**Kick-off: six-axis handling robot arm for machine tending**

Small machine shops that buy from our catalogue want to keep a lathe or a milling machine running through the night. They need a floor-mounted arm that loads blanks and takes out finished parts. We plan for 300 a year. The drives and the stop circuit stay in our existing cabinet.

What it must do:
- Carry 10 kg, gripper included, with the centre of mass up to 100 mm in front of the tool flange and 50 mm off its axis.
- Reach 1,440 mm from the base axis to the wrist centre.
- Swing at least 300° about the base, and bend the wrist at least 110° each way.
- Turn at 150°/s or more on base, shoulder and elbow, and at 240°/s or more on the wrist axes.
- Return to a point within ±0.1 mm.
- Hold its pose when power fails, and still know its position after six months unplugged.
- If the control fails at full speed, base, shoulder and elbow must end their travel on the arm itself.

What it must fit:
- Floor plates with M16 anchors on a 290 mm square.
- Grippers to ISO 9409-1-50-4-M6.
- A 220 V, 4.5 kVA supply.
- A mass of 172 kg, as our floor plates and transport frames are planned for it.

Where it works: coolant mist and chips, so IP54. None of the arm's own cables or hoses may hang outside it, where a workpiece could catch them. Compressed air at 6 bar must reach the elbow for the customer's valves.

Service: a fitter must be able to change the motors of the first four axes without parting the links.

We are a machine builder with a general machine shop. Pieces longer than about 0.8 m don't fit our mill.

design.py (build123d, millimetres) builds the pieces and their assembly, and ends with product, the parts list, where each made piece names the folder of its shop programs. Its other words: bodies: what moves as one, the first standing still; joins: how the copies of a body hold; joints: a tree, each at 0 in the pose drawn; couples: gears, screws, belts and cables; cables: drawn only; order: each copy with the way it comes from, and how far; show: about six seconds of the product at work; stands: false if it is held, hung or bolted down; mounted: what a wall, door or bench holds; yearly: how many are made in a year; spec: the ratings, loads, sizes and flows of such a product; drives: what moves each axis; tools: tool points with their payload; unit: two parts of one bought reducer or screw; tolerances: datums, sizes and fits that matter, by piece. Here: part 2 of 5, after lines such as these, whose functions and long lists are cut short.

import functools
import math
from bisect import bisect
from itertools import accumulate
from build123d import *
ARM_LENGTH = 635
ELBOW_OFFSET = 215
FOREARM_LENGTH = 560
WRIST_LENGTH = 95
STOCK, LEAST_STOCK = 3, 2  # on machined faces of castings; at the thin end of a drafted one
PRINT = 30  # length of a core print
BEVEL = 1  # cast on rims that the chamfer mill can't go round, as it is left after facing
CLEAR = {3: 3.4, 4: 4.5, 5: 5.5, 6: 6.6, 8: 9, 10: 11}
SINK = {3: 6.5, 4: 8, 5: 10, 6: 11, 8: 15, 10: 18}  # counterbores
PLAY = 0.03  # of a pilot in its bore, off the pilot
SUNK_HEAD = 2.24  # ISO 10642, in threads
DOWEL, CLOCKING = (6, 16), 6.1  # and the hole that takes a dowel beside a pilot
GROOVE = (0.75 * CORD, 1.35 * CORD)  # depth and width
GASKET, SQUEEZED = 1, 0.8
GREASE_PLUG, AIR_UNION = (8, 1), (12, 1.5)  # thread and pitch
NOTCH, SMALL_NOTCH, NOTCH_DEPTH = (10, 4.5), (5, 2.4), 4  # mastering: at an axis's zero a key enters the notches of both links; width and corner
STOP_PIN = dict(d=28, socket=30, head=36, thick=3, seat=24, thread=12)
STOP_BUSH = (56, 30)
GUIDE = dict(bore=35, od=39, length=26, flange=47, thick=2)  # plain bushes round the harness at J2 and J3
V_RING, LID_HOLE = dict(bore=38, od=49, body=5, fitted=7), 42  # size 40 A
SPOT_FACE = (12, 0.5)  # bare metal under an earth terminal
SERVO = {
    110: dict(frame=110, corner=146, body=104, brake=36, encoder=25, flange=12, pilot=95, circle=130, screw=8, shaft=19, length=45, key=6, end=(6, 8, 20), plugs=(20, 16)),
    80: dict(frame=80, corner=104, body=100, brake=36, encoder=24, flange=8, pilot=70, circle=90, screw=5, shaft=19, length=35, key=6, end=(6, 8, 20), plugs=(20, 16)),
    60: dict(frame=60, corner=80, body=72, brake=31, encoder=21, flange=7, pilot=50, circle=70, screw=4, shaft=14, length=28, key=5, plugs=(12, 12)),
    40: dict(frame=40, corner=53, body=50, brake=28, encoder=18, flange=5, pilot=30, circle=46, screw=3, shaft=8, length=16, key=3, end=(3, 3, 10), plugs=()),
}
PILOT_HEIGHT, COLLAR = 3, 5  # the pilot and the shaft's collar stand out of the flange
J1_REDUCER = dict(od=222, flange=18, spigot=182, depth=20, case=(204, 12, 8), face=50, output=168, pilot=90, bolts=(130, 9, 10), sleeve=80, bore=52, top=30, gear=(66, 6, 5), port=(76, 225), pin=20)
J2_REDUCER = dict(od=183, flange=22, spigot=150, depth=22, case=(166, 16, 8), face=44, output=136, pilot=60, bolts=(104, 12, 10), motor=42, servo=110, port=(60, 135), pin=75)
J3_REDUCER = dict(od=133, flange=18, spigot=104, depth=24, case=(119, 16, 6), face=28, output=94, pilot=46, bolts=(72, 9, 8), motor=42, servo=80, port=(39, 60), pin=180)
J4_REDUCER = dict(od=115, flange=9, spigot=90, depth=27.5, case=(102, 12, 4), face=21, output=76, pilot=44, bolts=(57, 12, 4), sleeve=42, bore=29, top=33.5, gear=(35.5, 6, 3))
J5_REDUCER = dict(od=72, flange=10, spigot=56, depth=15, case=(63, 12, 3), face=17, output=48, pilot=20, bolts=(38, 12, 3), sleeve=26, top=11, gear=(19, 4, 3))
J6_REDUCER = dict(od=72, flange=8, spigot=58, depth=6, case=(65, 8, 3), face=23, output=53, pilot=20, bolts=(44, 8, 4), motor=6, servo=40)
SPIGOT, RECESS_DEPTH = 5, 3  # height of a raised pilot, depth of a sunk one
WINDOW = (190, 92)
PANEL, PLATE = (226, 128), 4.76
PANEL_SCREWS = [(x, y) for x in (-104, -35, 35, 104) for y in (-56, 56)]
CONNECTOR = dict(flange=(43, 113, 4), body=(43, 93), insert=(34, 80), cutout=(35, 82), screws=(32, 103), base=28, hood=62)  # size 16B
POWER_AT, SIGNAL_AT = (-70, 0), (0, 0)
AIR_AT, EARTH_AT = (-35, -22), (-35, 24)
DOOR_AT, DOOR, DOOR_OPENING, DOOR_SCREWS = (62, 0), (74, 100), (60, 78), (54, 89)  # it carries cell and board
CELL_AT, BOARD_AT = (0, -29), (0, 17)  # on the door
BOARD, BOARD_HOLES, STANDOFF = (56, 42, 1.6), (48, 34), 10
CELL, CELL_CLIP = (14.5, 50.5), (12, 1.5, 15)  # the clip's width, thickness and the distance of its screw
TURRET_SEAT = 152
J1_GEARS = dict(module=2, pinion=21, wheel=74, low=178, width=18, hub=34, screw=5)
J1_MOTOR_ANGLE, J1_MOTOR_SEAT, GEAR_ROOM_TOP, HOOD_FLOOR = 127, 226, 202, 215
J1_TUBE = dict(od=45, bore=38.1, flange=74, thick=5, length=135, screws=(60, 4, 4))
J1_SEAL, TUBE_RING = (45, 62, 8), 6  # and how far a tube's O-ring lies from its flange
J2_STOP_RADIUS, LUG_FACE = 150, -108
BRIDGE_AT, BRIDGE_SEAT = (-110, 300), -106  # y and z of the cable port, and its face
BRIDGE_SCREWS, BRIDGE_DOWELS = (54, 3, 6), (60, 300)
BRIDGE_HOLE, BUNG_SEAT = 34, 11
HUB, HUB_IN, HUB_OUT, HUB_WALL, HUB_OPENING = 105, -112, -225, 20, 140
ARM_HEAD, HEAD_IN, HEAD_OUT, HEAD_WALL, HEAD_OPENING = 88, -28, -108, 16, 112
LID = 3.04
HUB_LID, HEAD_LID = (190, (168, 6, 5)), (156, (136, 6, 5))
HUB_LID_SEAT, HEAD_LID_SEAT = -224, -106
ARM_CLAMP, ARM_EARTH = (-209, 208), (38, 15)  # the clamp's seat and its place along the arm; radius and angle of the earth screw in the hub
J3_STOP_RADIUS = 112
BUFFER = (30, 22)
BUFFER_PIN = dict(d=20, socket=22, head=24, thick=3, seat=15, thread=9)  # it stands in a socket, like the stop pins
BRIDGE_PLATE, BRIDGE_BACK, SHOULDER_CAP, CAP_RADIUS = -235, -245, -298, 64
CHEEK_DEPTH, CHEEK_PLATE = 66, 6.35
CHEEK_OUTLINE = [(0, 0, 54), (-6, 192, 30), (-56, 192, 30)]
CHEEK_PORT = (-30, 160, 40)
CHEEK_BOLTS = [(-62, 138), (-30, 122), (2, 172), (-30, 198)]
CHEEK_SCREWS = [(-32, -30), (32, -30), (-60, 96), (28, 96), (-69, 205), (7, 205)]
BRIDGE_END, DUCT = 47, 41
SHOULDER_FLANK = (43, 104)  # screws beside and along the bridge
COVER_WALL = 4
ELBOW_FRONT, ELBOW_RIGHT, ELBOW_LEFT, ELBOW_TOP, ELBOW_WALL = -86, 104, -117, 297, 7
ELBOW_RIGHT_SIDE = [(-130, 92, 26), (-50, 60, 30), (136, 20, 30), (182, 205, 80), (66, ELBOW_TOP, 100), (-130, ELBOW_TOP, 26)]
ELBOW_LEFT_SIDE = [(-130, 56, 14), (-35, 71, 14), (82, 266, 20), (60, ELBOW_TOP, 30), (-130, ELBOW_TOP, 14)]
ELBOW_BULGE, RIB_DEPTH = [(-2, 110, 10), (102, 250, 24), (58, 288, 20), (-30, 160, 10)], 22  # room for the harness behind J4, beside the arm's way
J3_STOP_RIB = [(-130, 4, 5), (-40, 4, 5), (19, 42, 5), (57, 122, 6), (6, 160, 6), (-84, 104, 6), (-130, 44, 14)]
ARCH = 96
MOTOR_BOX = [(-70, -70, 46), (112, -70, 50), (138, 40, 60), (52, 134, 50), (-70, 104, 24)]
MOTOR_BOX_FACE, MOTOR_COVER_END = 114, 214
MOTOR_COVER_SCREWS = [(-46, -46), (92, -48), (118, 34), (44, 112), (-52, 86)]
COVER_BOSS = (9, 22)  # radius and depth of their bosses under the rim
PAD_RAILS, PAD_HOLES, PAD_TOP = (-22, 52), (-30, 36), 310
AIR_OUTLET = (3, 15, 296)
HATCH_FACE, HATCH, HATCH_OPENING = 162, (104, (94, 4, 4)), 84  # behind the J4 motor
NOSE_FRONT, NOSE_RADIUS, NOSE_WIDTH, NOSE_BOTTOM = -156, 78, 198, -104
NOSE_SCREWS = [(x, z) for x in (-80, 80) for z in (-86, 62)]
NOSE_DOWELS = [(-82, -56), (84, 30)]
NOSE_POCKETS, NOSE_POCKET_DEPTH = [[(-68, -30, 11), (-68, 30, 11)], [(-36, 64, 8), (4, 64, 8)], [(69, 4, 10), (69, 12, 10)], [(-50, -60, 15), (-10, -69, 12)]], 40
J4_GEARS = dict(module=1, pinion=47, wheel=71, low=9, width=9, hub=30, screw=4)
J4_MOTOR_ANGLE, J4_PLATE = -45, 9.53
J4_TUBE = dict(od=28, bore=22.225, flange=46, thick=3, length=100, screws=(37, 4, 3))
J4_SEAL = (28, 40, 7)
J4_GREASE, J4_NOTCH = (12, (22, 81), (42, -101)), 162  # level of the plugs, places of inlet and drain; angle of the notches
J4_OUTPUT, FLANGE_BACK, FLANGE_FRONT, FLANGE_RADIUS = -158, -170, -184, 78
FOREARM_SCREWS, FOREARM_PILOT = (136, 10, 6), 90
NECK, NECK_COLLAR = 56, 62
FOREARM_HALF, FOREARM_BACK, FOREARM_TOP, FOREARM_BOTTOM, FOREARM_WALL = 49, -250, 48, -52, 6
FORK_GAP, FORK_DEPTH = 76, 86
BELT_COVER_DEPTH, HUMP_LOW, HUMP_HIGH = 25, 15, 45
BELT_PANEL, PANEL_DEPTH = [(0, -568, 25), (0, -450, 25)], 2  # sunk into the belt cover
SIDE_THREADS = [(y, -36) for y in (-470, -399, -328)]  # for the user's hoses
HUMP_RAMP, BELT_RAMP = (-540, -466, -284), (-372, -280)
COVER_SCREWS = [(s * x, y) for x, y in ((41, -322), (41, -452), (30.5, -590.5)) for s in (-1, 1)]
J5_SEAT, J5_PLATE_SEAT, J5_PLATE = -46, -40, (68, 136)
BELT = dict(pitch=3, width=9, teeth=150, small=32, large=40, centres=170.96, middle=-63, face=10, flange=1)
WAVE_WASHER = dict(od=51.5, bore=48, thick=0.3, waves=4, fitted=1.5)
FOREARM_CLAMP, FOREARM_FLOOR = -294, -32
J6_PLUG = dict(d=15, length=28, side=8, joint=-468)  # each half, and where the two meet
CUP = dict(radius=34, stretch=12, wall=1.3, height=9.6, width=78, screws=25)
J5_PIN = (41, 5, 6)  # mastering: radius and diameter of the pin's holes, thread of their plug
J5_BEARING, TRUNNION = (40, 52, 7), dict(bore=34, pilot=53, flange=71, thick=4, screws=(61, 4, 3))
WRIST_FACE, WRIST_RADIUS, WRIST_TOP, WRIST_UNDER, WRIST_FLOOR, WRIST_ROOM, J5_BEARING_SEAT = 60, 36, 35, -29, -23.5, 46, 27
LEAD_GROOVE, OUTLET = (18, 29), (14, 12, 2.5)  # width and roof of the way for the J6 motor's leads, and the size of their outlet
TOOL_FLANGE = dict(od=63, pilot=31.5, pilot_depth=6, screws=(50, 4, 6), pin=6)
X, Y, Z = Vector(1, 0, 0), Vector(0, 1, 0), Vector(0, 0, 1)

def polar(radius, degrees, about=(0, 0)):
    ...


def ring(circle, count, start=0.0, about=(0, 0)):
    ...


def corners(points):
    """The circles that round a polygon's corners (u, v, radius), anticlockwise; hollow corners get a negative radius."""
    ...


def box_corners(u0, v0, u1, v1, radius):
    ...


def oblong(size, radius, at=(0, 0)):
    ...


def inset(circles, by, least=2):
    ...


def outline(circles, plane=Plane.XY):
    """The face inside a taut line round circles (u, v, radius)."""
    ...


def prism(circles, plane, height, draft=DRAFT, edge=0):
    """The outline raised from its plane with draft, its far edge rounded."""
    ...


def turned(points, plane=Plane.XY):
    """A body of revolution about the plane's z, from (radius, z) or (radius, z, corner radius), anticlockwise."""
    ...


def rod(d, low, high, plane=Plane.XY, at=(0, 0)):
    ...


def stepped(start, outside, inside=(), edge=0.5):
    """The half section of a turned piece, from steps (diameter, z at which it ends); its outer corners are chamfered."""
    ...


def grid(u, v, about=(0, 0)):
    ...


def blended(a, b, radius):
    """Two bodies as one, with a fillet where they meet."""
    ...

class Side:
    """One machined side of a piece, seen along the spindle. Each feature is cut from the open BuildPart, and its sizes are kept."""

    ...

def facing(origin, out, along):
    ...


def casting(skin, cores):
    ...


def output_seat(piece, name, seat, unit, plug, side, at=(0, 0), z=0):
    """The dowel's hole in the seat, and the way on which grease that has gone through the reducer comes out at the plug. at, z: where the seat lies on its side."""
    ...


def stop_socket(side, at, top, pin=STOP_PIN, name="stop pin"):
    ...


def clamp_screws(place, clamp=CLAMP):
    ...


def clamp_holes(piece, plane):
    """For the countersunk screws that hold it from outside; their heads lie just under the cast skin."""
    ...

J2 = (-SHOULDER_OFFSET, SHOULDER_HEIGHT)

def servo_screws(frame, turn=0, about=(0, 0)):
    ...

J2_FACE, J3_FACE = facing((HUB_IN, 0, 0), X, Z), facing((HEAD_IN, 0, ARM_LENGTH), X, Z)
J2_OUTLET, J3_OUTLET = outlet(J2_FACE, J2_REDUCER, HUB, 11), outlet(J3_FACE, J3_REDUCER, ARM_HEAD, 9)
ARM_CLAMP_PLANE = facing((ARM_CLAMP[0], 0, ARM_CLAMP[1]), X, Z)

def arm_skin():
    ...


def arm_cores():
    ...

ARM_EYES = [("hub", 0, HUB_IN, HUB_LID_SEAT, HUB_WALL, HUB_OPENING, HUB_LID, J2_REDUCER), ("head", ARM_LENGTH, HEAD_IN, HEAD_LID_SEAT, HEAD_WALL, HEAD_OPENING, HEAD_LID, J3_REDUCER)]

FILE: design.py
@functools.cache
def make_upper_arm():
    with BuildPart() as arm:
        add(casting(arm_skin(), arm_cores()))
        inside = Side("upper arm", "reducer side", J2_FACE, "J2 axis on the hub's seat")
        outside = Side("upper arm", "lid side", facing((HUB_LID_SEAT, 0, 0), -X, Z), "J2 axis on the lid's seat")
        inner_jig, outer_jig = (Side("upper arm", f"jig, {side.name}", side.plane, side.zero) for side in (inside, outside))
        for name, s, inner, outer, wall, opening, (lid, screws), reducer in ARM_EYES:
            seat, (circle, count, m), hole = inner - HUB_IN, reducer["bolts"], reducer["pilot"] - 2 * STOCK
            inside.bore(f"seat of the {name}", reducer["output"] + 10, seat + STOCK, seat, [(s, 0)], cored=hole)
            inside.bore(f"pilot bore of the {name}", reducer["pilot"], seat, seat - wall - 3, [(s, 0)], cored=hole, lead=1, fit=True)
            inner_jig.holes(f"screw holes of the {name}", ring(circle, count, 0, (s, 0)), CLEAR[m], seat, seat - wall - 3)
            rim, floor = HUB_LID_SEAT - outer, HUB_LID_SEAT - inner + wall
            outside.bore(f"lid seat of the {name}", lid + 4, rim + STOCK + 4, rim, [(s, 0)], cored=opening)
            outside.bore(f"screw seat of the {name}", circle + SINK[m] + 2, floor + 2, floor, [(s, 0)], cored=hole)
            outer_jig.threads(f"lid threads of the {name}", ring(*screws[:2], 30, (s, 0)), screws[2], rim, 12, through=True)
        outer_jig.threads("earth thread", [polar(*ARM_EARTH)], 4, HUB_LID_SEAT - HUB_IN + HUB_WALL, 7)  # in the bare seat of the screws
        j2_stop, j3_stop, head = (J2_STOP_RADIUS, 0), (ARM_LENGTH - J3_STOP_RADIUS, 0), HEAD_IN - HUB_IN
        inside.bore("seat of the stop bush", STOP_BUSH[0] + 6, STOCK, 0, [j2_stop])
        stop_socket(inside, j2_stop, 0)
        inner_jig.threads("thread of the stop pin", [j2_stop], 8, -STOP_PIN["socket"], STOP_PIN["thread"] + 0.5, through=True)
        inside.bore("buffer seat", 38, head + STOCK, head, [j3_stop])
        stop_socket(inside, j3_stop, head, BUFFER_PIN, "buffer pin")
        inside.break_edges("hub's seats")
        inside.break_edges("head's seats", head)
        inner_jig.threads("thread of the buffer pin", [j3_stop], 8, head - BUFFER_PIN["socket"], BUFFER_PIN["thread"] + 0.5, through=True)
        inside.notch(HUB - 4, 90, 26, -2)
        inside.notch(ARM_HEAD - 4, -90, 26, head - 2, about=(ARM_LENGTH, 0))
        output_seat("upper arm", "J2", J2_FACE, J2_REDUCER, J2_OUTLET, inside)
        output_seat("upper arm", "J3", J3_FACE, J3_REDUCER, J3_OUTLET, inside, (ARM_LENGTH, 0), head)
        clamp_holes("upper arm", ARM_CLAMP_PLANE)
    return arm.part


# ======== Covers: drafted cups that stand on a milled rim

def wall_boss(at, radius, plan):
    """The outline of a screw's boss, which runs into the nearest wall of the plan."""
    return [(*at, radius), (*tuple(outline(plan).outer_wire().closest_points(Vector(at))[0])[:2], radius + 2)]


def cover_casting(plan, depth, edge, screws, m, side=None):
    """The skin and the core. side: the cover's outline seen along x, if its top isn't level."""
    shells, boss = [], SINK[m] / 2 + 2.5
    for wall in (0, COVER_WALL):
        with BuildPart() as shell:
            add(prism(inset(plan, wall), Plane.XY.offset(-STOCK - wall), depth + STOCK, 2, 0 if side else edge - wall))
            if side:
                add(prism(inset(side, wall), Plane.YZ.offset(-200), 400, 0), mode=Mode.INTERSECT)
                fillet([e for e in shell.edges() if e.bounding_box().min.Z > 0], edge - wall)
        shells.append(shell.part)
    with BuildPart() as core:
        add(shells[1])
        for p in screws:
            add(prism(wall_boss(p, boss, plan), Plane.XY.offset(-10), depth + 20, 0), mode=Mode.SUBTRACT)
    return shells[0], [core.part]


def cover(piece, raw, depth, m, seats, tumbled=True):
    """seats: height of the screws' heads -> their places."""
    with BuildPart() as lid:
        add(casting(*raw))
        rim = Side(piece, "rim", facing((0, 0, 0), -Z, Y), "the piece's origin, on the rim")
        rim.skim("rim")
        top = Side(piece, "outside", facing((0, 0, 0), Z, Y), "the piece's origin, on the rim")
        for seat, places in seats.items():
            rim.holes("screw holes", [(v, u) for u, v in places], CLEAR[m], 0, -seat - 1)
            top.bore("screw wells", SINK[m], min(depth, seat + 30), seat, [(v, -u) for u, v in places], milled=True)
        if not tumbled:
            rim.break_edges("rim")
            top.break_edges("screw wells", rim=False, wells=True)
    return lid.part


# ======== Cable bridge round the hub; u, v are -y and z from J2, on a plane that faces -x

BRIDGE_PORT = (J2[0] - BRIDGE_AT[0], BRIDGE_AT[1] - J2[1])
BRIDGE_PLANE = facing((BRIDGE_BACK, *J2), -X, -Y)
BRIDGE_OUTLINE = [(0, 0, CAP_RADIUS), (*BRIDGE_PORT, BRIDGE_END)]
BRIDGE_WAY = math.degrees(math.atan2(BRIDGE_PORT[1], BRIDGE_PORT[0]))
BRIDGE_LENGTH = BRIDGE_SEAT - BRIDGE_BACK
SHOULDER_SCREWS = [polar(CAP_RADIUS - 10, BRIDGE_WAY + a) for a in (110, 180, 250)] + [polar(math.hypot(*SHOULDER_FLANK), BRIDGE_WAY + way * math.degrees(math.atan2(*SHOULDER_FLANK))) for way in (1, -1)]


@functools.cache
def bridge_skin():
    thick = BRIDGE_PLATE - BRIDGE_BACK
    duct = turned([(0, -BRIDGE_LENGTH - STOCK), (DUCT, -BRIDGE_LENGTH - STOCK), (DUCT + 2.5, -2), (0, -2)], Plane((*BRIDGE_PORT, 0)))
    return blended(prism(BRIDGE_OUTLINE, Plane.XY.offset(STOCK), -thick - STOCK), duct, 2.5)


@functools.cache
def bridge_cores():
    low = -BRIDGE_LENGTH - STOCK
    return [turned([(0, low - PRINT), (BRIDGE_HOLE / 2, low - PRINT), (BRIDGE_HOLE / 2, low + 13), (DUCT - 6, low + 13, 2), (DUCT - 3.5, STOCK + PRINT), (0, STOCK + PRINT)], Plane((*BRIDGE_PORT, 0)))]


BRIDGE_CLAMP = Location((BRIDGE_PORT[0] / 2, BRIDGE_PORT[1] / 2, 0), BRIDGE_WAY)


@functools.cache
def make_cable_bridge():
    thick, (circle, count, m) = BRIDGE_PLATE - BRIDGE_BACK, BRIDGE_SCREWS
    with BuildPart() as bridge:
        add(casting(bridge_skin(), bridge_cores()))
        back = Side("cable bridge", "cover side", Plane.XY, "J2 axis on the cover seat")
        back.skim("cover seat")
        back.bore("seat of the guide bush", GUIDE["od"], 0, -thick - 1, lead=0.5, fit=True)
        back.threads("clamp threads", clamp_screws(BRIDGE_CLAMP), 6, 0, thick + 0.5, through=True)
        back.threads("cover threads", SHOULDER_SCREWS, 5, 0, thick + 0.5, through=True)
        back.bore("screw seats", SINK[m], -BRIDGE_LENGTH + 10, -BRIDGE_LENGTH + 8, ring(circle, count, 90, BRIDGE_PORT))
        foot = Side("cable bridge", "foot", facing((*BRIDGE_PORT, -BRIDGE_LENGTH), -Z, Y), "axis of the duct on its foot")
        foot.skim("foot")
        foot.holes("screw holes", ring(circle, count), CLEAR[m], 0, -9)
        foot.dowels([polar(circle / 2, a) for a in BRIDGE_DOWELS], -10.5)
    return bridge.part


SHOULDER_DEPTH, SHOULDER_SEATS = BRIDGE_BACK - SHOULDER_CAP, {40: SHOULDER_SCREWS}


@functools.cache
def shoulder_cover_casting():
    return cover_casting(BRIDGE_OUTLINE, SHOULDER_DEPTH, 16, SHOULDER_SCREWS, 5)


@functools.cache
def make_shoulder_cover():
    return cover("shoulder cover", shoulder_cover_casting(), SHOULDER_DEPTH, 5, SHOULDER_SEATS)


# ======== Elbow; J3 at the origin

J3_MOTOR_SEAT = J3_REDUCER["motor"]
J4_CENTRES = J4_GEARS["module"] * (J4_GEARS["pinion"] + J4_GEARS["wheel"]) / 2
J4_MOTOR_AT = polar(J4_CENTRES, J4_MOTOR_ANGLE)  # x and z from J4
J4_PLATE_OUTLINE = [(0, 0, 55), (*J4_MOTOR_AT, 44)]
J4_PLATE_SCREWS = [polar(48, J4_MOTOR_ANGLE + a) for a in (85, 148, 212, 275)] + [polar(37, J4_MOTOR_ANGLE + a, J4_MOTOR_AT) for a in (-90, 0, 90)]
J4_PLATE_DOWELS = [polar(48, J4_MOTOR_ANGLE + a) for a in (62, 244)]
FRONT = facing((0, ELBOW_FRONT, ELBOW_OFFSET), -Y, X)  # u is x, v is z from J4
FRONT_STOCK = 4.4
BOX_DEPTH, BOX_SEATS = MOTOR_COVER_END - MOTOR_BOX_FACE, {78: MOTOR_COVER_SCREWS}
J3_PLUGS = ring(SERVO[80]["frame"] + 12, 2)
HATCH_PLANE = facing((J4_MOTOR_AT[0], HATCH_FACE, ELBOW_OFFSET + J4_MOTOR_AT[1]), Y, Z)  # u is z, v is x from the J4 motor
HATCH_PAD = [(0, 0, HATCH[0] / 2 + 2), (50.5, -J4_MOTOR_AT[0], 5), (50, 6 - RIB_DEPTH - J4_MOTOR_AT[0], 5), (-50, 6 - RIB_DEPTH - J4_MOTOR_AT[0], 5), (-50.5, -J4_MOTOR_AT[0], 5)]
HATCH_LENGTH = 140


@functools.cache
def elbow_skin():
    with BuildPart() as head:
        add(blended(prism(corners(ELBOW_RIGHT_SIDE), Plane.YZ, ELBOW_RIGHT, edge=20), prism(corners(MOTOR_BOX), Plane.YZ, MOTOR_BOX_FACE + STOCK, 1.1), 5))
        add(prism(corners(ELBOW_LEFT_SIDE), Plane.YZ, ELBOW_LEFT - STOCK, edge=8))
        for way in (1, -1):  # the front has draft both ways
            split(bisect_by=facing(FRONT.offset(FRONT_STOCK).origin, (*polar(1, way * 1.1 - 90), 0), Z), keep=Keep.BOTTOM)
    with BuildPart() as skin:
        add([head.part, prism(HATCH_PAD[::-1], HATCH_PLANE.offset(FRONT_STOCK), -HATCH_LENGTH, 0)])
        for way in (1, -1):  # so has the hatch's seat
            split(bisect_by=facing((0, HATCH_FACE + FRONT_STOCK, 0), (*polar(1, way * 1.1 + 90), 0), Z), keep=Keep.BOTTOM)
        add([prism(corners(ELBOW_BULGE), Plane.YZ, 1 - RIB_DEPTH, edge=5), prism(corners(J3_STOP_RIB), Plane.YZ, -RIB_DEPTH, edge=2), prism(corners(J3_STOP_RIB), Plane.YZ, 12, 4, 2)])
        add(Solid.make_cone(ARCH + 3, ARCH, -ELBOW_LEFT + STOCK, Plane.YZ.offset(ELBOW_LEFT - STOCK)), mode=Mode.SUBTRACT)  # the arm's head turns in here
        add(turned([(0, -STOCK), (J3_REDUCER["od"] / 2 + 1, -STOCK), (J3_REDUCER["od"] / 2 + 2, 1), (0, 1)], Plane.YZ))
        for y in PAD_RAILS:  # the pad for the user's valves
            add([prism(box_corners(y - 12, ELBOW_TOP - 40, y + 12, PAD_TOP + 2, 6), Plane.YZ, x + math.copysign(14, x), 1.1, 4) for x in PAD_HOLES])
    return skin.part


@functools.cache
def elbow_cores():
    wall, spigot, pilot = ELBOW_WALL, J3_REDUCER["spigot"] / 2 - STOCK, SERVO[80]["pilot"] / 2 - STOCK
    with BuildPart() as left:
        add(prism(inset(corners(ELBOW_LEFT_SIDE), wall, 7), Plane.YZ.offset(wall + 2), ELBOW_LEFT + 14 - wall - 2, edge=3))
        add(prism(inset(corners(ELBOW_BULGE), wall, 5), Plane.YZ.offset(wall + 2), -RIB_DEPTH - 1, edge=2))
        add(rod(2 * (ARCH + wall + 3), -200, 200, Plane.YZ), mode=Mode.SUBTRACT)
    with BuildPart() as room:
        add([left.part, prism(inset(corners(ELBOW_RIGHT_SIDE), wall), Plane.YZ.offset(wall + 1), ELBOW_RIGHT - 2 * wall - 1, edge=13)])
        add(prism(box_corners(-47, -54, 47, 0, 10), HATCH_PLANE, -10 - HATCH_LENGTH, 0))  # the J4 motor's way
        split(bisect_by=FRONT.offset(-12), keep=Keep.BOTTOM)
        split(bisect_by=HATCH_PLANE.offset(-12), keep=Keep.BOTTOM)
        add(rod(HATCH_OPENING, -20, STOCK + PRINT, HATCH_PLANE))
        add(prism(inset(corners(MOTOR_BOX), wall + 1), Plane.YZ.offset(wall + 1), MOTOR_BOX_FACE + PRINT, 1.1))
        add(prism([(0, 0, J3_REDUCER["od"] / 2 + 0.5), (-26, -26, 46)], Plane.YZ, J3_MOTOR_SEAT + STOCK, 0), mode=Mode.SUBTRACT)  # J3 wall
        add([prism(wall_boss(p, COVER_BOSS[0], corners(MOTOR_BOX)), Plane.YZ.offset(MOTOR_BOX_FACE + STOCK), -COVER_BOSS[1] - STOCK, 0, 3) for p in MOTOR_COVER_SCREWS], mode=Mode.SUBTRACT)
        add([rod(24, 0, -28, FRONT, p) for p in NOSE_SCREWS], mode=Mode.SUBTRACT)
        add([rod(22, ELBOW_TOP - 20, ELBOW_TOP, at=(x, y)) for x in PAD_HOLES for y in PAD_RAILS], mode=Mode.SUBTRACT)
        add(prism(inset(J4_PLATE_OUTLINE, -2.5), FRONT.offset(-30), 30 + STOCK + PRINT, 0))
        add(rod(CHEEK_PORT[2], ELBOW_LEFT - PRINT, ELBOW_LEFT + 30, Plane.YZ, CHEEK_PORT[:2]))
        floor = J3_REDUCER["depth"] + 1 - STOCK
        add(turned([(0, -PRINT), (spigot, -PRINT), (spigot, floor), (pilot, floor), (pilot, J3_MOTOR_SEAT + 10), (0, J3_MOTOR_SEAT + 10)], Plane.YZ))
    return [room.part]


@functools.cache
def make_elbow_housing():
    three, servo = J3_REDUCER, SERVO[80]
    with BuildPart() as housing:
        add(casting(elbow_skin(), elbow_cores()))
        right = Side("elbow housing", "motor side", facing((J3_MOTOR_SEAT, 0, 0), X, Z), "J3 axis on the motor seat")
        right.skim("cover seat", MOTOR_BOX_FACE - J3_MOTOR_SEAT)
        right.break_edges("cover seat", MOTOR_BOX_FACE - J3_MOTOR_SEAT)
        right.bore("motor seat", servo["corner"] + 3, STOCK, 0, cored=servo["pilot"] - 2 * STOCK)
        right.threads("cover threads", [(z, -y) for y, z in MOTOR_COVER_SCREWS], 6, MOTOR_BOX_FACE - J3_MOTOR_SEAT, 14)
        Side("elbow housing", "jig", right.plane, "").threads("motor threads", servo_screws(80), servo["screw"], 0, 9.5)  # blind, as grease lies behind
        left = Side("elbow housing", "reducer side", facing((0, 0, 0), -X, Z), "J3 axis on the reducer seat")
        floor = -three["depth"] - 1
        left.skim("cheek seat", -ELBOW_LEFT)
        left.bore("reducer seat", three["od"] + 6, STOCK, 0, cored=three["spigot"] - 2 * STOCK)
        left.bore("reducer bore", three["spigot"], 0, floor, cored=servo["pilot"] - 2 * STOCK, lead=1, fit=True, cast=True)
        left.bore("motor pilot", servo["pilot"], floor, -J3_MOTOR_SEAT - 1, cored=servo["pilot"] - 2 * STOCK, fit=True)
        left.threads("case threads", ring(*three["case"][:2]), three["case"][2], 0, 14)
        left.threads("grease ports", J3_PLUGS, GREASE_PLUG[0], floor, J3_MOTOR_SEAT + floor + 0.5, True, GREASE_PLUG[1])
        left.threads("cheek threads", [(z, y) for y, z in CHEEK_BOLTS], 6, -ELBOW_LEFT, 14.5, through=True)
        left.notch(ARM_HEAD + 6, 90, 44, 0)
        rear = Side("elbow housing", "hatch", HATCH_PLANE, "J4 motor's axis on the hatch's seat")
        rear.skim("seat of the hatch", stock=FRONT_STOCK)
        rear.break_edges("seat of the hatch")
        rear.threads("hatch threads", ring(*HATCH[1][:2], 45), HATCH[1][2], 0, 7.5)
        front = Side("elbow housing", "front", facing(FRONT.origin, -Y, Z), "J4 axis on the nose seat")
        front.skim("nose seat", within=(NOSE_BOTTOM - 2, -900, 900, 900), stock=FRONT_STOCK, across=True)
        front.break_edges("nose seat")
        front.dowels([(z, -x) for x, z in NOSE_DOWELS], -9, blind=True)
        front.threads("nose threads", [(z, -x) for x, z in NOSE_SCREWS], 8, 0, 16)
        top = Side("elbow housing", "pad", facing((0, 0, PAD_TOP), Z, Y), "above J3, on the pad")
        top.skim("pad", stock=2)
        top.break_edges("pad", rim=False, mouths=True)
        outlet = [(AIR_OUTLET[1], -AIR_OUTLET[0])]
        top.bore("seat of the air union", 22, ELBOW_TOP - PAD_TOP, AIR_OUTLET[2] - PAD_TOP, outlet)
        top.threads("air outlet", outlet, AIR_UNION[0], AIR_OUTLET[2] - PAD_TOP, ELBOW_WALL + 1, True, AIR_UNION[1])
        top.threads("pad threads", [(y, -x) for x in PAD_HOLES for y in PAD_RAILS], 8, 0, 14)
    return housing.part


@functools.cache
def motor_cover_casting():
    return cover_casting(inset(corners(MOTOR_BOX), 2), BOX_DEPTH, 13, MOTOR_COVER_SCREWS, 6)


@functools.cache
def make_motor_cover():
    return cover("motor cover", motor_cover_casting(), BOX_DEPTH, 6, BOX_SEATS)


CHEEK_PLANE = facing((ELBOW_LEFT, 0, 0), -X, -Y)
CHEEK_PLAN = [(-y, z, r) for y, z, r in CHEEK_OUTLINE[::-1]]
CHEEK_WELLS = [(-y, z) for y, z in CHEEK_SCREWS]
CHEEK_SEATS = {43.5: CHEEK_WELLS}


@functools.cache
def cheek_cover_casting():
    return cover_casting(CHEEK_PLAN, CHEEK_DEPTH, 18, CHEEK_WELLS, 5)


@functools.cache
def make_cheek_cover():
    return cover("cheek cover", cheek_cover_casting(), CHEEK_DEPTH, 5, CHEEK_SEATS)


# ---- Nose: the J4 gear case; z runs forward along J4 from its seat on the housing

NOSE_LENGTH = ELBOW_FRONT - NOSE_FRONT
J4_SEAT = ELBOW_FRONT - J4_OUTPUT - J4_REDUCER["face"]
NOSE_WELL = 12  # height of the screws' seats
J4_PLUGS = [facing((x, y, J4_GREASE[0]), Y * math.copysign(1, y), X) for x, y in J4_GREASE[1:]]


def nose_section(z, share):
    """From the housing's rounded square (share 0) to the round front (1)."""
    r, half, top = 28 + (NOSE_RADIUS - 29) * share, NOSE_WIDTH / 2, ELBOW_TOP - ELBOW_OFFSET
    return outline(box_corners(*(a + (b - a) * share for a, b in zip((-half, NOSE_BOTTOM, half, top), (-NOSE_RADIUS, -NOSE_RADIUS, NOSE_RADIUS, NOSE_RADIUS))), r), Plane.XY.offset(z)).outer_wire()


@functools.cache
def nose_skin():
    return Solid.make_loft([nose_section(z, share) for z, share in ((-STOCK, 0), (16, 0.13), (35, 0.48), (54, 0.85), (NOSE_LENGTH, 1))])


@functools.cache
def nose_cores():
    four, gears = J4_REDUCER, J4_SEAT - J4_REDUCER["depth"]
    rim, spigot = four["od"] / 2 + 1.5 - STOCK, four["spigot"] / 2 - STOCK
    with BuildPart() as core:
        add(turned([(0, gears - 3), (spigot, gears - 3), (spigot, J4_SEAT + STOCK), (rim, J4_SEAT + STOCK), (rim, NOSE_LENGTH + PRINT), (0, NOSE_LENGTH + PRINT)]))
        add(prism([(0, 0, 41), (*J4_MOTOR_AT, 28)], Plane.XY.offset(-STOCK - PRINT), gears + STOCK + PRINT, 0))
    return [core.part, *(prism(pocket, Plane.XY.offset(-STOCK - PRINT), NOSE_POCKET_DEPTH + STOCK + PRINT, 0, 4) for pocket in NOSE_POCKETS)]


@functools.cache
def make_elbow_nose():
    four = J4_REDUCER
    with BuildPart() as nose:
        add(casting(nose_skin(), nose_cores()))
        back = Side("elbow nose", "back", facing((0, 0, 0), -Z, X), "J4 axis on the back face")
        flip = lambda points: [(u, -v) for u, v in points]
        back.skim("back face")
        back.holes("screw holes", flip(NOSE_SCREWS), CLEAR[8], 0, -NOSE_WELL - 1)
        back.holes("dowel holes", flip(NOSE_DOWELS + J4_PLATE_DOWELS), DOWEL[0], 0, -9, reamed=True, blind=True)
        back.threads("plate threads", flip(J4_PLATE_SCREWS), 4, 0, 9)
        front = Side("elbow nose", "front", Plane.XY.offset(J4_SEAT), "J4 axis on the reducer seat")
        front.bore("room of the flange", four["od"] + 3, NOSE_LENGTH - J4_SEAT, 0, cored=four["spigot"] - 2 * STOCK, lead=1, cast=True)
        front.bore("reducer bore", four["spigot"], 0, -four["depth"] - 1, cored=four["spigot"] - 2 * STOCK - 2, lead=0.8, fit=True)
        front.bore("screw wells", SINK[8], 56 - J4_SEAT, NOSE_WELL - J4_SEAT, NOSE_SCREWS, milled=True)
        front.threads("case threads", ring(*four["case"][:2]), four["case"][2], 0, 13)
        front.notch(NOSE_RADIUS - 3, J4_NOTCH, 16, NOSE_LENGTH - J4_SEAT, SMALL_NOTCH)
        for what, plane, length in zip(("grease inlet", "grease drain"), J4_PLUGS, (50, 36)):
            Side("elbow nose", what, plane, "").grease_way(what, length)
    return nose.part


# ======== Forearm; the origin lies on J4 above J3, and z runs along J5

J5_AT = (0, -FOREARM_LENGTH)
J5_MOTOR_AT = (0, -FOREARM_LENGTH + BELT["centres"])
J5_PLATE_AT = (0, -378)
J5_PLATE_SCREWS = [(x, J5_PLATE_AT[1] + y) for x in (-22, 22) for y in (-58, 58)]
FOREARM_PLAN = [(*J5_AT, FOREARM_HALF), *((way * (FOREARM_HALF - 30), FOREARM_BACK - 30, 30) for way in (1, -1))]
ALONG_J4 = facing((0, 0, 0), -Y, X)
FOREARM_CLAMP_PLANE = facing((0, FOREARM_CLAMP, FOREARM_FLOOR), Z, -Y)
FOREARM_DOWEL = polar(FOREARM_SCREWS[0] / 2, 90)
CUP_SCREWS = [(way * CUP["screws"], J6_PLUG["joint"] - 16) for way in (1, -1)]


@functools.cache
def forearm_skin():
    front = LEAST_STOCK - FLANGE_FRONT
    with BuildPart() as skin:
        add([prism(inset(FOREARM_PLAN, -1.5), Plane.XY, z + math.copysign(STOCK, z), 1.6) for z in (FOREARM_TOP, FOREARM_BOTTOM)])
        add(turned([(0, -FLANGE_BACK - STOCK), (FLANGE_RADIUS, -FLANGE_BACK - STOCK), (FLANGE_RADIUS, -FLANGE_FRONT - BEVEL), (FLANGE_RADIUS - BEVEL - LEAST_STOCK, front),
                    (NECK_COLLAR + BEVEL, front), (NECK + 2, front + NECK_COLLAR - NECK, 4), (NECK, 236, 90), (NECK - 12, 285, 4), (0, 285)], ALONG_J4))
    return skin.part


@functools.cache
def forearm_cores():
    wall, notch, half = FOREARM_WALL, -FOREARM_LENGTH + FORK_DEPTH, FOREARM_HALF - FOREARM_WALL
    with BuildPart() as room:
        add(prism(box_corners(-half, notch + wall, half, FOREARM_BACK - 12, 22), Plane.XY.offset(FOREARM_FLOOR), FOREARM_TOP - wall - FOREARM_FLOOR, 0))
        add([rod(14, -60, 60, at=p) for p in COVER_SCREWS], mode=Mode.SUBTRACT)
        add(prism(box_corners(-33, notch + 14, 33, FOREARM_BACK - 24, 14), Plane.XY.offset(20), FOREARM_TOP + PRINT - 20, 0))
        add(prism(box_corners(-32, J5_MOTOR_AT[1] - 36, 32, J5_MOTOR_AT[1] + 60, 8), Plane.XY, FOREARM_BOTTOM - PRINT, 0))
        add(prism(box_corners(-34, J5_PLATE_AT[1] - 69, 34, J5_PLATE_AT[1] + 69, 6), Plane.XY.offset(J5_PLATE_SEAT - STOCK), -PRINT, 0))
        add(turned([(0, -FLANGE_BACK - PRINT), (FOREARM_PILOT / 2 - STOCK, -FLANGE_BACK - PRINT), (FOREARM_PILOT / 2 - STOCK, 196), (NECK - 7, 204, 6), (NECK - 7, 228, 20), (31, 256), (31, 290), (0, 290)], ALONG_J4))
    with BuildPart() as fork:
        add(prism(box_corners(-FOREARM_LENGTH - 80, -FORK_GAP / 2, notch, FORK_GAP / 2, 8), Plane.YZ.offset(-80), 160, 0))
        add([rod(J5_REDUCER["spigot"] - 2 * STOCK, FOREARM_BOTTOM - PRINT, 0, at=J5_AT), rod(TRUNNION["pilot"] - 2 * STOCK, 0, FOREARM_TOP + PRINT, at=J5_AT)])
    return [room.part, fork.part]

@functools.cache
def make_forearm():
    five = J5_REDUCER
    with BuildPart() as forearm:
        add(casting(forearm_skin(), forearm_cores()))
        seats = (-900, -900, FOREARM_LENGTH + FOREARM_BACK + 1, 900)
        low = Side("forearm", "belt side", facing((*J5_AT, FOREARM_BOTTOM), -Z, Y), "J5 axis on the cover seat")
        seen = lambda points, way: [(y + FOREARM_LENGTH, way * x) for x, y in points]
        seat, arm = FOREARM_BOTTOM - J5_SEAT, FOREARM_BOTTOM + FORK_GAP / 2
        low.skim("cover seat", within=seats, across=True)
        low.break_edges("cover seat")
        low.pocket("seat of the motor plate", (J5_PLATE[1] + 8, J5_PLATE[0] + 6), 8.5, 0, FOREARM_BOTTOM - J5_PLATE_SEAT, seen([J5_PLATE_AT], 1)[0])
        low.bore("room of the flange", five["od"] + 1, 0, seat, cored=five["spigot"] - 2 * STOCK)
        low.bore("reducer bore", five["spigot"], seat, arm - 1, cored=five["spigot"] - 2 * STOCK, lead=0.5, fit=True)
        low.bore("trunnion bore", TRUNNION["pilot"], FOREARM_BOTTOM - FORK_GAP / 2, FOREARM_BOTTOM - FOREARM_TOP - STOCK - 0.5, cored=TRUNNION["pilot"] - 2 * STOCK, fit=True)
        low.threads("case threads", ring(*five["case"][:2]), five["case"][2], seat, seat - arm + 0.5, through=True)
        low.threads("plate threads", seen(J5_PLATE_SCREWS, 1), 4, FOREARM_BOTTOM - J5_PLATE_SEAT, 8.5, through=True)
        low.threads("cover threads", seen(COVER_SCREWS[:-2], 1), 4, 0, 10)
        low.threads("front cover threads", seen(COVER_SCREWS[-2:], 1), 4, 0, 0.5 - arm, through=True)
        low.holes("mastering hole", [(J5_PIN[0], 0)], J5_PIN[1], 0, arm - 0.5, reamed=True)
        low.threads("plug of the mastering hole", [(J5_PIN[0], 0)], J5_PIN[2], 0, 8)
        top = Side("forearm", "hump side", facing((*J5_AT, FOREARM_TOP), Z, Y), "J5 axis on the cover seat")
        top.skim("cover seat", within=seats, across=True)
        top.break_edges("cover seat")
        top.bore("seat of the trunnion", TRUNNION["flange"] + 1, 0, -TRUNNION["thick"], cored=TRUNNION["pilot"])
        top.threads("trunnion threads", ring(*TRUNNION["screws"][:2], 45), TRUNNION["screws"][2], -TRUNNION["thick"], FOREARM_TOP - FORK_GAP / 2 - TRUNNION["thick"] + 0.5, through=True)
        top.threads("cover threads", seen(COVER_SCREWS[:-2], -1), 4, 0, 10)
        top.threads("front cover threads", seen(COVER_SCREWS[-2:], -1), 4, 0, FOREARM_TOP - FORK_GAP / 2 + 0.5, through=True)
        top.threads("threads of the lead cup", seen(CUP_SCREWS, -1), 4, 0, FOREARM_TOP - FORK_GAP / 2 + 0.5, through=True)
        Side("forearm", "jig, clamp", FOREARM_CLAMP_PLANE, "").threads("clamp threads", clamp_screws(Pos()), 6, 0, 13)
        Side("forearm", "jig, side", Plane.YZ.offset(FOREARM_HALF + 0.5), "").threads("side threads", SIDE_THREADS, 5, 0, 6)
        back = Side("forearm", "flange", facing((0, FLANGE_BACK, 0), Y, X), "J4 axis on the flange")
        back.skim("flange")
        back.break_edges("flange")
        back.back_face("seat of the screws", 2 * NECK_COLLAR, FLANGE_FRONT - FLANGE_BACK)
        back.bore("pilot bore", FOREARM_PILOT, 0, -SPIGOT - 1, cored=FOREARM_PILOT - 2 * STOCK, lead=0.8, fit=True)
        back.holes("screw holes", ring(*FOREARM_SCREWS[:2]), CLEAR[FOREARM_SCREWS[2]], 0, FLANGE_FRONT - FLANGE_BACK - 0.5)
        back.holes("dowel hole", [(FOREARM_DOWEL[0], -FOREARM_DOWEL[1])], CLOCKING, 0, -DOWEL[1] / 2 - 0.5, blind=True)
    return forearm.part


BELT_SEATS, HUMP_SEATS = {8: COVER_SCREWS}, {22: COVER_SCREWS[:-2], 4: COVER_SCREWS[-2:]}
BELT_COVER_PLAN = [(*J5_AT, FOREARM_HALF), *((way * (FOREARM_HALF - 40), -326, 40) for way in (1, -1))]


@functools.cache
def belt_cover_casting():
    crest, foot = BELT_RAMP
    side = corners([(-640, -20, 6), (foot + 20, -20, 6), (foot + 20, 8, 6), (foot, 11, 60), (crest, BELT_COVER_DEPTH, 200), (-640, BELT_COVER_DEPTH, 6)])
    skin, (core,) = cover_casting(BELT_COVER_PLAN, BELT_COVER_DEPTH + 5, 11, COVER_SCREWS, 4, side)
    panel = [prism(inset(BELT_PANEL, -wall), Plane.XY.offset(BELT_COVER_DEPTH - wall + 1), -PANEL_DEPTH - 1, 30) for wall in (0, COVER_WALL)]
    return skin - panel[0], [core - panel[1]]


@functools.cache
def make_belt_cover():
    return cover("belt cover", belt_cover_casting(), BELT_COVER_DEPTH, 4, BELT_SEATS, tumbled=False)


@functools.cache
def hump_cover_casting():
    foot, crest, back = HUMP_RAMP
    side = corners([(-640, -20, 6), (FOREARM_BACK + 20, -20, 6), (FOREARM_BACK + 20, HUMP_LOW, 6), (FOREARM_BACK - 6, HUMP_LOW + 8, 20), (back, HUMP_HIGH, 40), (crest, HUMP_HIGH, 60), (foot, HUMP_LOW, 60), (-640, HUMP_LOW, 6)])
    return cover_casting(FOREARM_PLAN, HUMP_HIGH + 5, 8, COVER_SCREWS, 4, side)


@functools.cache
def make_hump_cover():
    return cover("hump cover", hump_cover_casting(), HUMP_HIGH, 4, HUMP_SEATS, tumbled=False)


# ======== Wrist body; J5 is its z, and it points to -y

@functools.cache
def wrist_skin():
    plan = [(0, 0, WRIST_RADIUS + 2), (16, 37, 13), (-16, 37, 13)]
    with BuildPart() as skin:
        add([prism(plan, Plane.XY, way * WRIST_TOP, edge=5) for way in (1, -1)])
        add(turned([(0, 8), (WRIST_RADIUS - 6, 8), (WRIST_RADIUS, 44, 20), (WRIST_RADIUS, WRIST_FACE + STOCK), (0, WRIST_FACE + STOCK)], ALONG_J4))
    return skin.part


@functools.cache
def wrist_cores():
    half = WRIST_ROOM / 2
    with BuildPart() as core:
        add(prism(box_corners(-half, WRIST_FLOOR + 2, half, half, 3), ALONG_J4.offset(-44), 44 + WRIST_FACE + PRINT, 0))
        add(rod(J6_REDUCER["spigot"] - 3, -50, 200, ALONG_J4), mode=Mode.INTERSECT)
        add([rod(J5_BEARING[1] - 11, 0, WRIST_TOP + PRINT), prism(box_corners(-LEAD_GROOVE[0] / 2, 0, LEAD_GROOVE[0] / 2, LEAD_GROOVE[1], 3), ALONG_J4, WRIST_FACE + PRINT, 0)])
    return [core.part]


@functools.cache
def make_wrist_body():
    five, six = J5_REDUCER, J6_REDUCER
    with BuildPart() as wrist:
        add(casting(wrist_skin(), wrist_cores()))
        under = Side("wrist body", "reducer side", facing((0, 0, WRIST_UNDER), -Z, Y), "J5 axis on the reducer seat")
        under.bore("reducer seat", five["spigot"] + 3, WRIST_UNDER + WRIST_TOP, 0)
        top = Side("wrist body", "bearing side", facing((0, 0, J5_BEARING_SEAT), Z, Y), "J5 axis, level with the bearing's inner face")
        floor = WRIST_FLOOR - J5_BEARING_SEAT
        top.bore("bearing seat", J5_BEARING[1], WRIST_TOP - J5_BEARING_SEAT, -WAVE_WASHER["fitted"], cored=41, lead=0.5, fit=True)
        top.bore("way of the screws", J5_BEARING[1] - 4, -WAVE_WASHER["fitted"], WRIST_ROOM / 2 - J5_BEARING_SEAT - 8, cored=41)
        top.bore("seat of the screws", WRIST_ROOM - 1, floor + 9, floor)
        top.bore("pilot bore", five["pilot"], floor, WRIST_UNDER - J5_BEARING_SEAT - 1, fit=True)
        under.holes("screw holes", ring(*five["bolts"][:2]), CLEAR[five["bolts"][2]], 0, WRIST_UNDER - WRIST_FLOOR - 2.5)
        under.holes("mastering hole", [(J5_PIN[0], 0)], J5_PIN[1], WRIST_UNDER + WRIST_TOP, 0, reamed=True, blind=True)
        front = Side("wrist body", "front", ALONG_J4.offset(WRIST_FACE), "J6 axis on the gearhead seat")
        front.skim("gearhead seat")
        front.bore("pilot bore", six["spigot"], 0, -six["depth"] - 1, cored=WRIST_ROOM - 3, lead=0.5, fit=True)
        front.threads("case threads", ring(*six["case"][:2], 22.5), six["case"][2], 0, 9)
        front.notch(WRIST_RADIUS + 2, 180, 11, 0, SMALL_NOTCH)
    return wrist.part


# ======== Gears: the teeth stand on z = 0, and one of them on +x

BACKLASH = 0.05  # of each wheel, in modules


def tooth_gaps(module, teeth, width):
    """What the hob takes out of a blank: 20 degree involute flanks."""
    pitch, pressure = module * teeth / 2, math.radians(20)
    base, root, beyond = pitch * math.cos(pressure), pitch - 1.25 * module, pitch + 1.2 * module
    involute = lambda angle: math.tan(angle) - angle
    half = lambda r: math.degrees((math.pi / 2 + BACKLASH) / teeth - involute(pressure) + involute(math.acos(min(base / r, 1))))
    radii = [root + (beyond - root) * k / 6 for k in range(7)]
    flanks = [[polar(r, 360 * (k + 0.5) / teeth + way * half(r)) for r in radii[::way]] for k in range(teeth) for way in (-1, 1)]
    edges = [edge for flank, following in zip(flanks, flanks[1:] + flanks[:1]) for edge in (Edge.make_spline([Vector(p) for p in flank]), Edge.make_line(flank[-1], following[0]))]
    return Solid.extrude(Face(Wire.make_circle(beyond + 1), [Wire(edges)]), (0, 0, width))


def tip(gears, wheel):
    return gears["module"] * (gears[wheel] + 2)


def key_top(frame):
    return SERVO[frame]["shaft"] / 2 + 0.4 * SERVO[frame]["key"]


def keyway_top(frame):
    return round(key_top(frame) + 0.3, 1)


def keyway(frame, low, high):
    return Solid.make_box(keyway_top(frame), SERVO[frame]["key"], high - low, Plane((0, -SERVO[frame]["key"] / 2, low)))


def set_screw_seat(gears, length):
    return facing((gears["hub"] / 2, 0, (gears["width"] + 1 + length) / 2), X, Z)


def pinion_profile(gears, frame, length):
    return stepped(0, [(tip(gears, "pinion"), gears["width"] + 1), (gears["hub"], length)], [(SERVO[frame]["shaft"], length)])


def pinion(piece, gears, frame, length):
    """Its hub stops on the collar of the motor's shaft, and a set screw bears on the key."""
    with BuildPart() as wheel:
        add(turned(pinion_profile(gears, frame, length)))
        add([tooth_gaps(gears["module"], gears["pinion"], gears["width"] + 1), keyway(frame, 0, length)], mode=Mode.SUBTRACT)
        Side(piece, "jig", set_screw_seat(gears, length), "").threads("set screw", [(0, 0)], gears["screw"], 0, gears["hub"] / 2 - key_top(frame), through=True)
    return wheel.part


J1_PINION_LENGTH = J1_MOTOR_SEAT - COLLAR - J1_GEARS["low"] + 0.5
J4_PINION_LENGTH = round(J4_GEARS["low"] + J4_GEARS["width"] + 0.5 + J4_PLATE - COLLAR, 1)
J1_GEAR_SEAT, J4_GEAR_SEAT = TURRET_SEAT + J1_REDUCER["top"] - J1_GEARS["low"], J4_SEAT - J4_REDUCER["top"] - J4_GEARS["low"]
J1_GEAR_WELLS = J1_GEARS["width"] - 5.5
J1_GEAR_PROFILE = stepped(0, [(tip(J1_GEARS, "wheel"), J1_GEARS["width"])], [(J1_REDUCER["sleeve"], J1_GEAR_SEAT), (J1_REDUCER["bore"], J1_GEARS["width"])])
J4_GEAR_PROFILE = stepped(0, [(tip(J4_GEARS, "wheel"), J4_GEARS["width"]), (J4_REDUCER["sleeve"] + 10, J4_GEAR_SEAT + 4)], [(J4_REDUCER["bore"], J4_GEAR_SEAT), (J4_REDUCER["sleeve"], J4_GEAR_SEAT + 4)])


@functools.cache
def make_j1_pinion():
    return pinion("J1 pinion", J1_GEARS, 110, J1_PINION_LENGTH)


@functools.cache
def make_j4_pinion():
    return pinion("J4 pinion", J4_GEARS, 60, J4_PINION_LENGTH)


@functools.cache
def make_j1_gear():
    circle, count, m = J1_REDUCER["gear"]
    with BuildPart() as gear:
        add(turned(J1_GEAR_PROFILE))
        add(tooth_gaps(J1_GEARS["module"], J1_GEARS["wheel"], J1_GEARS["width"]), mode=Mode.SUBTRACT)
        top = Side("J1 gear", "plain face", Plane.XY, "axis, on the lower face")
        top.bore("counterbores", SINK[m], J1_GEARS["width"], J1_GEAR_WELLS, ring(circle, count))
        top.holes("screw holes", ring(circle, count), CLEAR[m], J1_GEAR_WELLS, J1_GEAR_SEAT)
    return gear.part


@functools.cache
def make_j4_gear():
    circle, count, m = J4_REDUCER["gear"]
    with BuildPart() as gear:
        add(turned(J4_GEAR_PROFILE))
        add(tooth_gaps(J4_GEARS["module"], J4_GEARS["wheel"], J4_GEARS["width"]), mode=Mode.SUBTRACT)
        Side("J4 gear", "plain face", facing((0, 0, 0), -Z, X), "axis, on the plain face").holes("screw holes", ring(circle, count), CLEAR[m], 0, -J4_GEAR_SEAT)
    return gear.part


# ======== Turned pieces

def tube_profile(tube):
    """The flange seats on z = 0, and the tube runs down through its lip seal."""
    return stepped(-tube["length"], [(tube["od"] - PLAY, 0), (tube["flange"], tube["thick"])], [(tube["bore"], tube["thick"])], 1)


def ring_groove(d, z):
    """For an O-ring round a diameter."""
    return rod(d + 2, z - GROOVE[1] / 2, z + GROOVE[1] / 2) - rod(d - 2 * GROOVE[0], z - GROOVE[1], z + GROOVE[1])


def flanged(piece, section, sizes, sealed=False, sunk=False):
    circle, count, m = sizes["screws"]
    with BuildPart() as bush:
        add(turned(section))
        if sealed:
            add(ring_groove(sizes["od"], -TUBE_RING), mode=Mode.SUBTRACT)
        Side(piece, "flange", Plane.XY, "axis, on the flange's seat").holes("screw holes", ring(circle, count, 45), CLEAR[m], sizes["thick"], 0, sink=sunk * round(SUNK_HEAD * m + 0.1, 1))
    return bush.part


@functools.cache
def make_j1_tube():
    return flanged("J1 tube", tube_profile(J1_TUBE), J1_TUBE, sealed=True)


@functools.cache
def make_j4_tube():
    return flanged("J4 tube", tube_profile(J4_TUBE), J4_TUBE, sealed=True)


TRUNNION_SEAT = FOREARM_TOP - TRUNNION["thick"]
TRUNNION_PROFILE = stepped(J5_BEARING_SEAT - TRUNNION_SEAT, [(J5_BEARING[0], J5_BEARING_SEAT + J5_BEARING[2] - TRUNNION_SEAT), (J5_BEARING[0] + 3.5, FORK_GAP / 2 - TRUNNION_SEAT),
                                                             (TRUNNION["pilot"] - PLAY, 0), (TRUNNION["flange"], TRUNNION["thick"])], [(TRUNNION["bore"], TRUNNION["thick"])])


@functools.cache
def make_trunnion():
    return flanged("trunnion", TRUNNION_PROFILE, TRUNNION, sunk=True)


def pin_profile(pin, bush):
    """The socket's mouth is at z = 0, and the head keeps the bush on."""
    end = bush[1] + pin["thick"]
    return stepped(-pin["socket"], [(pin["d"] - PLAY, bush[1]), (pin["head"], end)], [(CLEAR[8], pin["seat"]), (SINK[8], end)])


STOP_PROFILE, BUFFER_PROFILE = pin_profile(STOP_PIN, STOP_BUSH), pin_profile(BUFFER_PIN, BUFFER)


@functools.cache
def make_stop_pin():
    with BuildPart() as pin:
        add(turned(STOP_PROFILE))
    return pin.part


@functools.cache
def make_buffer_pin():
    with BuildPart() as pin:
        add(turned(BUFFER_PROFILE))
    return pin.part


ADAPTER = J4_OUTPUT - FLANGE_BACK
ADAPTER_PROFILE = stepped(0.5 - RECESS_DEPTH, [(J4_REDUCER["pilot"] - PLAY, 0), (2 * FLANGE_RADIUS, ADAPTER), (FOREARM_PILOT - PLAY, ADAPTER + SPIGOT)],
                          [(J4_TUBE["od"], ADAPTER), (FOREARM_PILOT - 16, ADAPTER + SPIGOT)], 0.6)


@functools.cache
def make_j4_adapter():
    with BuildPart() as adapter:
        add(turned(ADAPTER_PROFILE))
        front = Side("J4 adapter", "forearm side", Plane.XY.offset(ADAPTER), "axis, on the forearm's seat")
        front.holes("screw holes", ring(*J4_REDUCER["bolts"][:2]), CLEAR[J4_REDUCER["bolts"][2]], 0, -ADAPTER)
        front.threads("forearm threads", ring(*FOREARM_SCREWS[:2]), FOREARM_SCREWS[2], 0, ADAPTER, through=True)
        front.threads("tube threads", ring(*J4_TUBE["screws"][:2], 45), J4_TUBE["screws"][2], 0, 8)
        front.holes("dowel hole", [FOREARM_DOWEL], DOWEL[0], 0, -DOWEL[1] / 2 - 0.5, reamed=True, blind=True)
        front.notch(FLANGE_RADIUS, J4_NOTCH, 12, 0, SMALL_NOTCH)
    return adapter.part


# The tool side is ISO 9409-1-50-4-M6; its pin hole lies on +y
TOOL_FACE, TOOL_WELLS = WRIST_LENGTH - WRIST_FACE - J6_REDUCER["face"], 7
TOOL_PROFILE = stepped(0.5 - RECESS_DEPTH, [(J6_REDUCER["pilot"] - PLAY, 0), (TOOL_FLANGE["od"], TOOL_FACE)], [(10, TOOL_FACE - TOOL_FLANGE["pilot_depth"]), (TOOL_FLANGE["pilot"], TOOL_FACE)])


@functools.cache
def make_tool_flange():
    circle, count, m = J6_REDUCER["bolts"]
    with BuildPart() as flange:
        add(turned(TOOL_PROFILE))
        face = Side("tool flange", "tool face", Plane.XY, "axis, on the gearhead's seat")
        face.bore("counterbores", SINK[m], TOOL_FACE, TOOL_WELLS, ring(circle, count, 180 / count))
        face.holes("screw holes", ring(circle, count, 180 / count), CLEAR[m], TOOL_WELLS, 0)
        face.holes("pin hole", [(0, TOOL_FLANGE["screws"][0] / 2)], TOOL_FLANGE["pin"], TOOL_FACE, TOOL_FACE - 7, reamed=True, blind=True)
        face.threads("tool threads", ring(*TOOL_FLANGE["screws"][:2], 45), TOOL_FLANGE["screws"][2], TOOL_FACE, TOOL_FACE, through=True)
        face.break_edges("tool face", TOOL_FACE, rim=False, mouths=True)
        face.notch(TOOL_FLANGE["od"] / 2 + 2, 180, 11, TOOL_FACE, SMALL_NOTCH)
    return flange.part


# ======== Plates: each blank comes off the laser, and stands on z = 0

def blank(plan, thickness, holes=(), openings=()):
    """holes: (diameter, places); openings: outlines."""
    with BuildPart() as plate:
        add(prism(plan, Plane.XY, thickness, 0) if len(plan) > 1 else rod(2 * plan[0][2], 0, thickness))
        add([*(rod(d, 0, thickness, at=p) for d, places in holes for p in places), *(prism(o, Plane.XY, thickness, 0) for o in openings)], mode=Mode.SUBTRACT)
    return plate.part


def lid(d, screws):
    return blank([(0, 0, d / 2)], LID, [(LID_HOLE, [(0, 0)]), (CLEAR[screws[2]], ring(*screws[:2], 30))])


@functools.cache
def make_hub_lid():
    return lid(*HUB_LID)


@functools.cache
def make_head_lid():
    return lid(*HEAD_LID)


@functools.cache
def make_elbow_hatch():
    return blank([(0, 0, HATCH[0] / 2)], LID, [(CLEAR[HATCH[1][2]], ring(*HATCH[1][:2], 45))])


CONNECTOR_SCREWS = [p for at in (POWER_AT, SIGNAL_AT) for p in grid(*CONNECTOR["screws"], at)]
STANDOFFS, CLIP_SCREW = grid(*BOARD_HOLES, BOARD_AT), (CELL_AT[0], CELL_AT[1] + CELL_CLIP[2])


def connector_blank():
    return blank(oblong(PANEL, 9), PLATE, [(CLEAR[5], PANEL_SCREWS)], [oblong(CONNECTOR["cutout"], 3, at) for at in (POWER_AT, SIGNAL_AT)] + [oblong(DOOR_OPENING, 6, DOOR_AT)])


@functools.cache
def make_connector_plate():
    with BuildPart() as plate:
        add(connector_blank())
        face = Side("connector plate", "outside", Plane.XY, "middle of the plate, on its underside")
        face.threads("connector and door threads", [*CONNECTOR_SCREWS, *grid(*DOOR_SCREWS, DOOR_AT)], 4, PLATE, PLATE, through=True)
        face.threads("air inlet", [AIR_AT], AIR_UNION[0], PLATE, PLATE, True, AIR_UNION[1])
        Side("connector plate", "inside", facing((0, 0, 0), -Z, X), "middle of the plate, on this face").earth((EARTH_AT[0], -EARTH_AT[1]), 0, PLATE - SPOT_FACE[1], through=True)
    return plate.part


def door_blank():
    return blank(oblong(DOOR, 6), PLATE, [(CLEAR[4], grid(*DOOR_SCREWS))])


@functools.cache
def make_battery_door():
    with BuildPart() as door:
        add(door_blank())
        face = Side("battery door", "outside", Plane.XY, "")
        face.threads("clip thread", [CLIP_SCREW], 4, PLATE, PLATE, through=True)
        face.threads("standoff threads", STANDOFFS, 3, PLATE, PLATE, through=True)
    return door.part


CHEEK_WAY = (-CHEEK_PORT[0], CHEEK_PORT[1])
CHEEK_CLAMP = Location((CHEEK_WAY[0] / 2, CHEEK_WAY[1] / 2, CHEEK_PLATE), math.degrees(math.atan2(CHEEK_WAY[1], CHEEK_WAY[0])))
CHEEK_HOLES = [(-y, z) for y, z in CHEEK_BOLTS]


def cheek_blank():
    return blank(CHEEK_PLAN, CHEEK_PLATE, [(GUIDE["od"] - 2, [(0, 0)]), (CHEEK_PORT[2] + 4, [CHEEK_WAY]), (CLEAR[6], CHEEK_HOLES)])


@functools.cache
def make_cheek_plate():
    with BuildPart() as plate:
        add(cheek_blank())
        face = Side("cheek plate", "outside", facing((0, 0, 0), Z, Y), "J3 axis, on the underside")
        seen = lambda points: [(v, -u) for u, v in points]
        face.bore("seat of the guide bush", GUIDE["od"], CHEEK_PLATE, -0.5, cored=GUIDE["od"] - 2, lead=0.5, fit=True)
        face.threads("cover threads", seen(CHEEK_WELLS), 5, CHEEK_PLATE, CHEEK_PLATE, through=True)
        face.threads("clamp threads", seen(clamp_screws(CHEEK_CLAMP)), 6, CHEEK_PLATE, CHEEK_PLATE, through=True)
    return plate.part


def j4_blank():
    return blank(J4_PLATE_OUTLINE, J4_PLATE, [(J4_SEAL[0] + 7, [(0, 0)]), (SERVO[60]["pilot"] - 2, [J4_MOTOR_AT])])


@functools.cache
def make_j4_motor_plate():
    with BuildPart() as plate:
        add(j4_blank())
        face = Side("J4 motor plate", "gear side", Plane.XY.offset(J4_PLATE), "J4 axis, on the upper face")
        face.bore("seal bore", J4_SEAL[1], 0, -J4_SEAL[2], cored=J4_SEAL[0] + 7, lead=0.6, fit=True)
        face.bore("motor pilot", SERVO[60]["pilot"], 0, -J4_PLATE - 0.5, [J4_MOTOR_AT], cored=SERVO[60]["pilot"] - 2, fit=True)
        face.holes("screw holes", J4_PLATE_SCREWS, CLEAR[4], 0, -J4_PLATE)
        face.dowels(J4_PLATE_DOWELS, -J4_PLATE - 0.5)
        face.threads("motor threads", servo_screws(60, J4_MOTOR_ANGLE, J4_MOTOR_AT), SERVO[60]["screw"], 0, J4_PLATE, through=True)
    return plate.part


J5_ON_PLATE = (0, round(J5_MOTOR_AT[1] - J5_PLATE_AT[1], 2))


def j5_blank():
    slots = [[(x, y - J5_PLATE_AT[1] + way * 3, CLEAR[4] / 2) for way in (-1, 1)] for x, y in J5_PLATE_SCREWS]  # they tension the belt
    return blank(oblong(J5_PLATE, 8), PLATE, [(SERVO[60]["pilot"] - 2, [J5_ON_PLATE])], slots)


@functools.cache
def make_j5_motor_plate():
    with BuildPart() as plate:
        add(j5_blank())
        face = Side("J5 motor plate", "motor side", Plane((*J5_ON_PLATE, PLATE)), "motor axis, on the upper face")
        face.bore("motor pilot", SERVO[60]["pilot"], 0, -PLATE - 0.5, cored=SERVO[60]["pilot"] - 2, lead=0.5, fit=True)
        face.threads("motor threads", servo_screws(60), SERVO[60]["screw"], 0, PLATE, through=True)
    return plate.part


# ======== Gaskets, of sheet rubber

def gasket(lid):
    """It has the shape of its cover's rim."""
    with BuildPart() as sheet:
        extrude(lid.faces().sort_by(Axis.Z)[0], amount=GASKET, dir=Z)
    return sheet.part


@functools.cache
def make_shoulder_gasket():
    return gasket(make_shoulder_cover())


@functools.cache
def make_motor_gasket():
    return gasket(make_motor_cover())


@functools.cache
def make_cheek_gasket():
    return gasket(make_cheek_cover())


@functools.cache
def make_belt_gasket():
    return gasket(make_belt_cover())


@functools.cache
def make_hump_gasket():
    return gasket(make_hump_cover())


@functools.cache
def make_connector_gasket():
    return blank(oblong(PANEL, 9), GASKET, [(CLEAR[5], PANEL_SCREWS)], [oblong(WINDOW, 12)])


def ring_gasket(d, screws, opening, start):
    return blank([(0, 0, d / 2)], GASKET, [(opening, [(0, 0)]), (CLEAR[screws[2]], ring(*screws[:2], start))])


@functools.cache
def make_hub_gasket():
    return ring_gasket(*HUB_LID, HUB_OPENING, 30)


@functools.cache
def make_head_gasket():
    return ring_gasket(*HEAD_LID, HEAD_OPENING, 30)


@functools.cache
def make_hatch_gasket():
    return ring_gasket(*HATCH, HATCH_OPENING, 45)
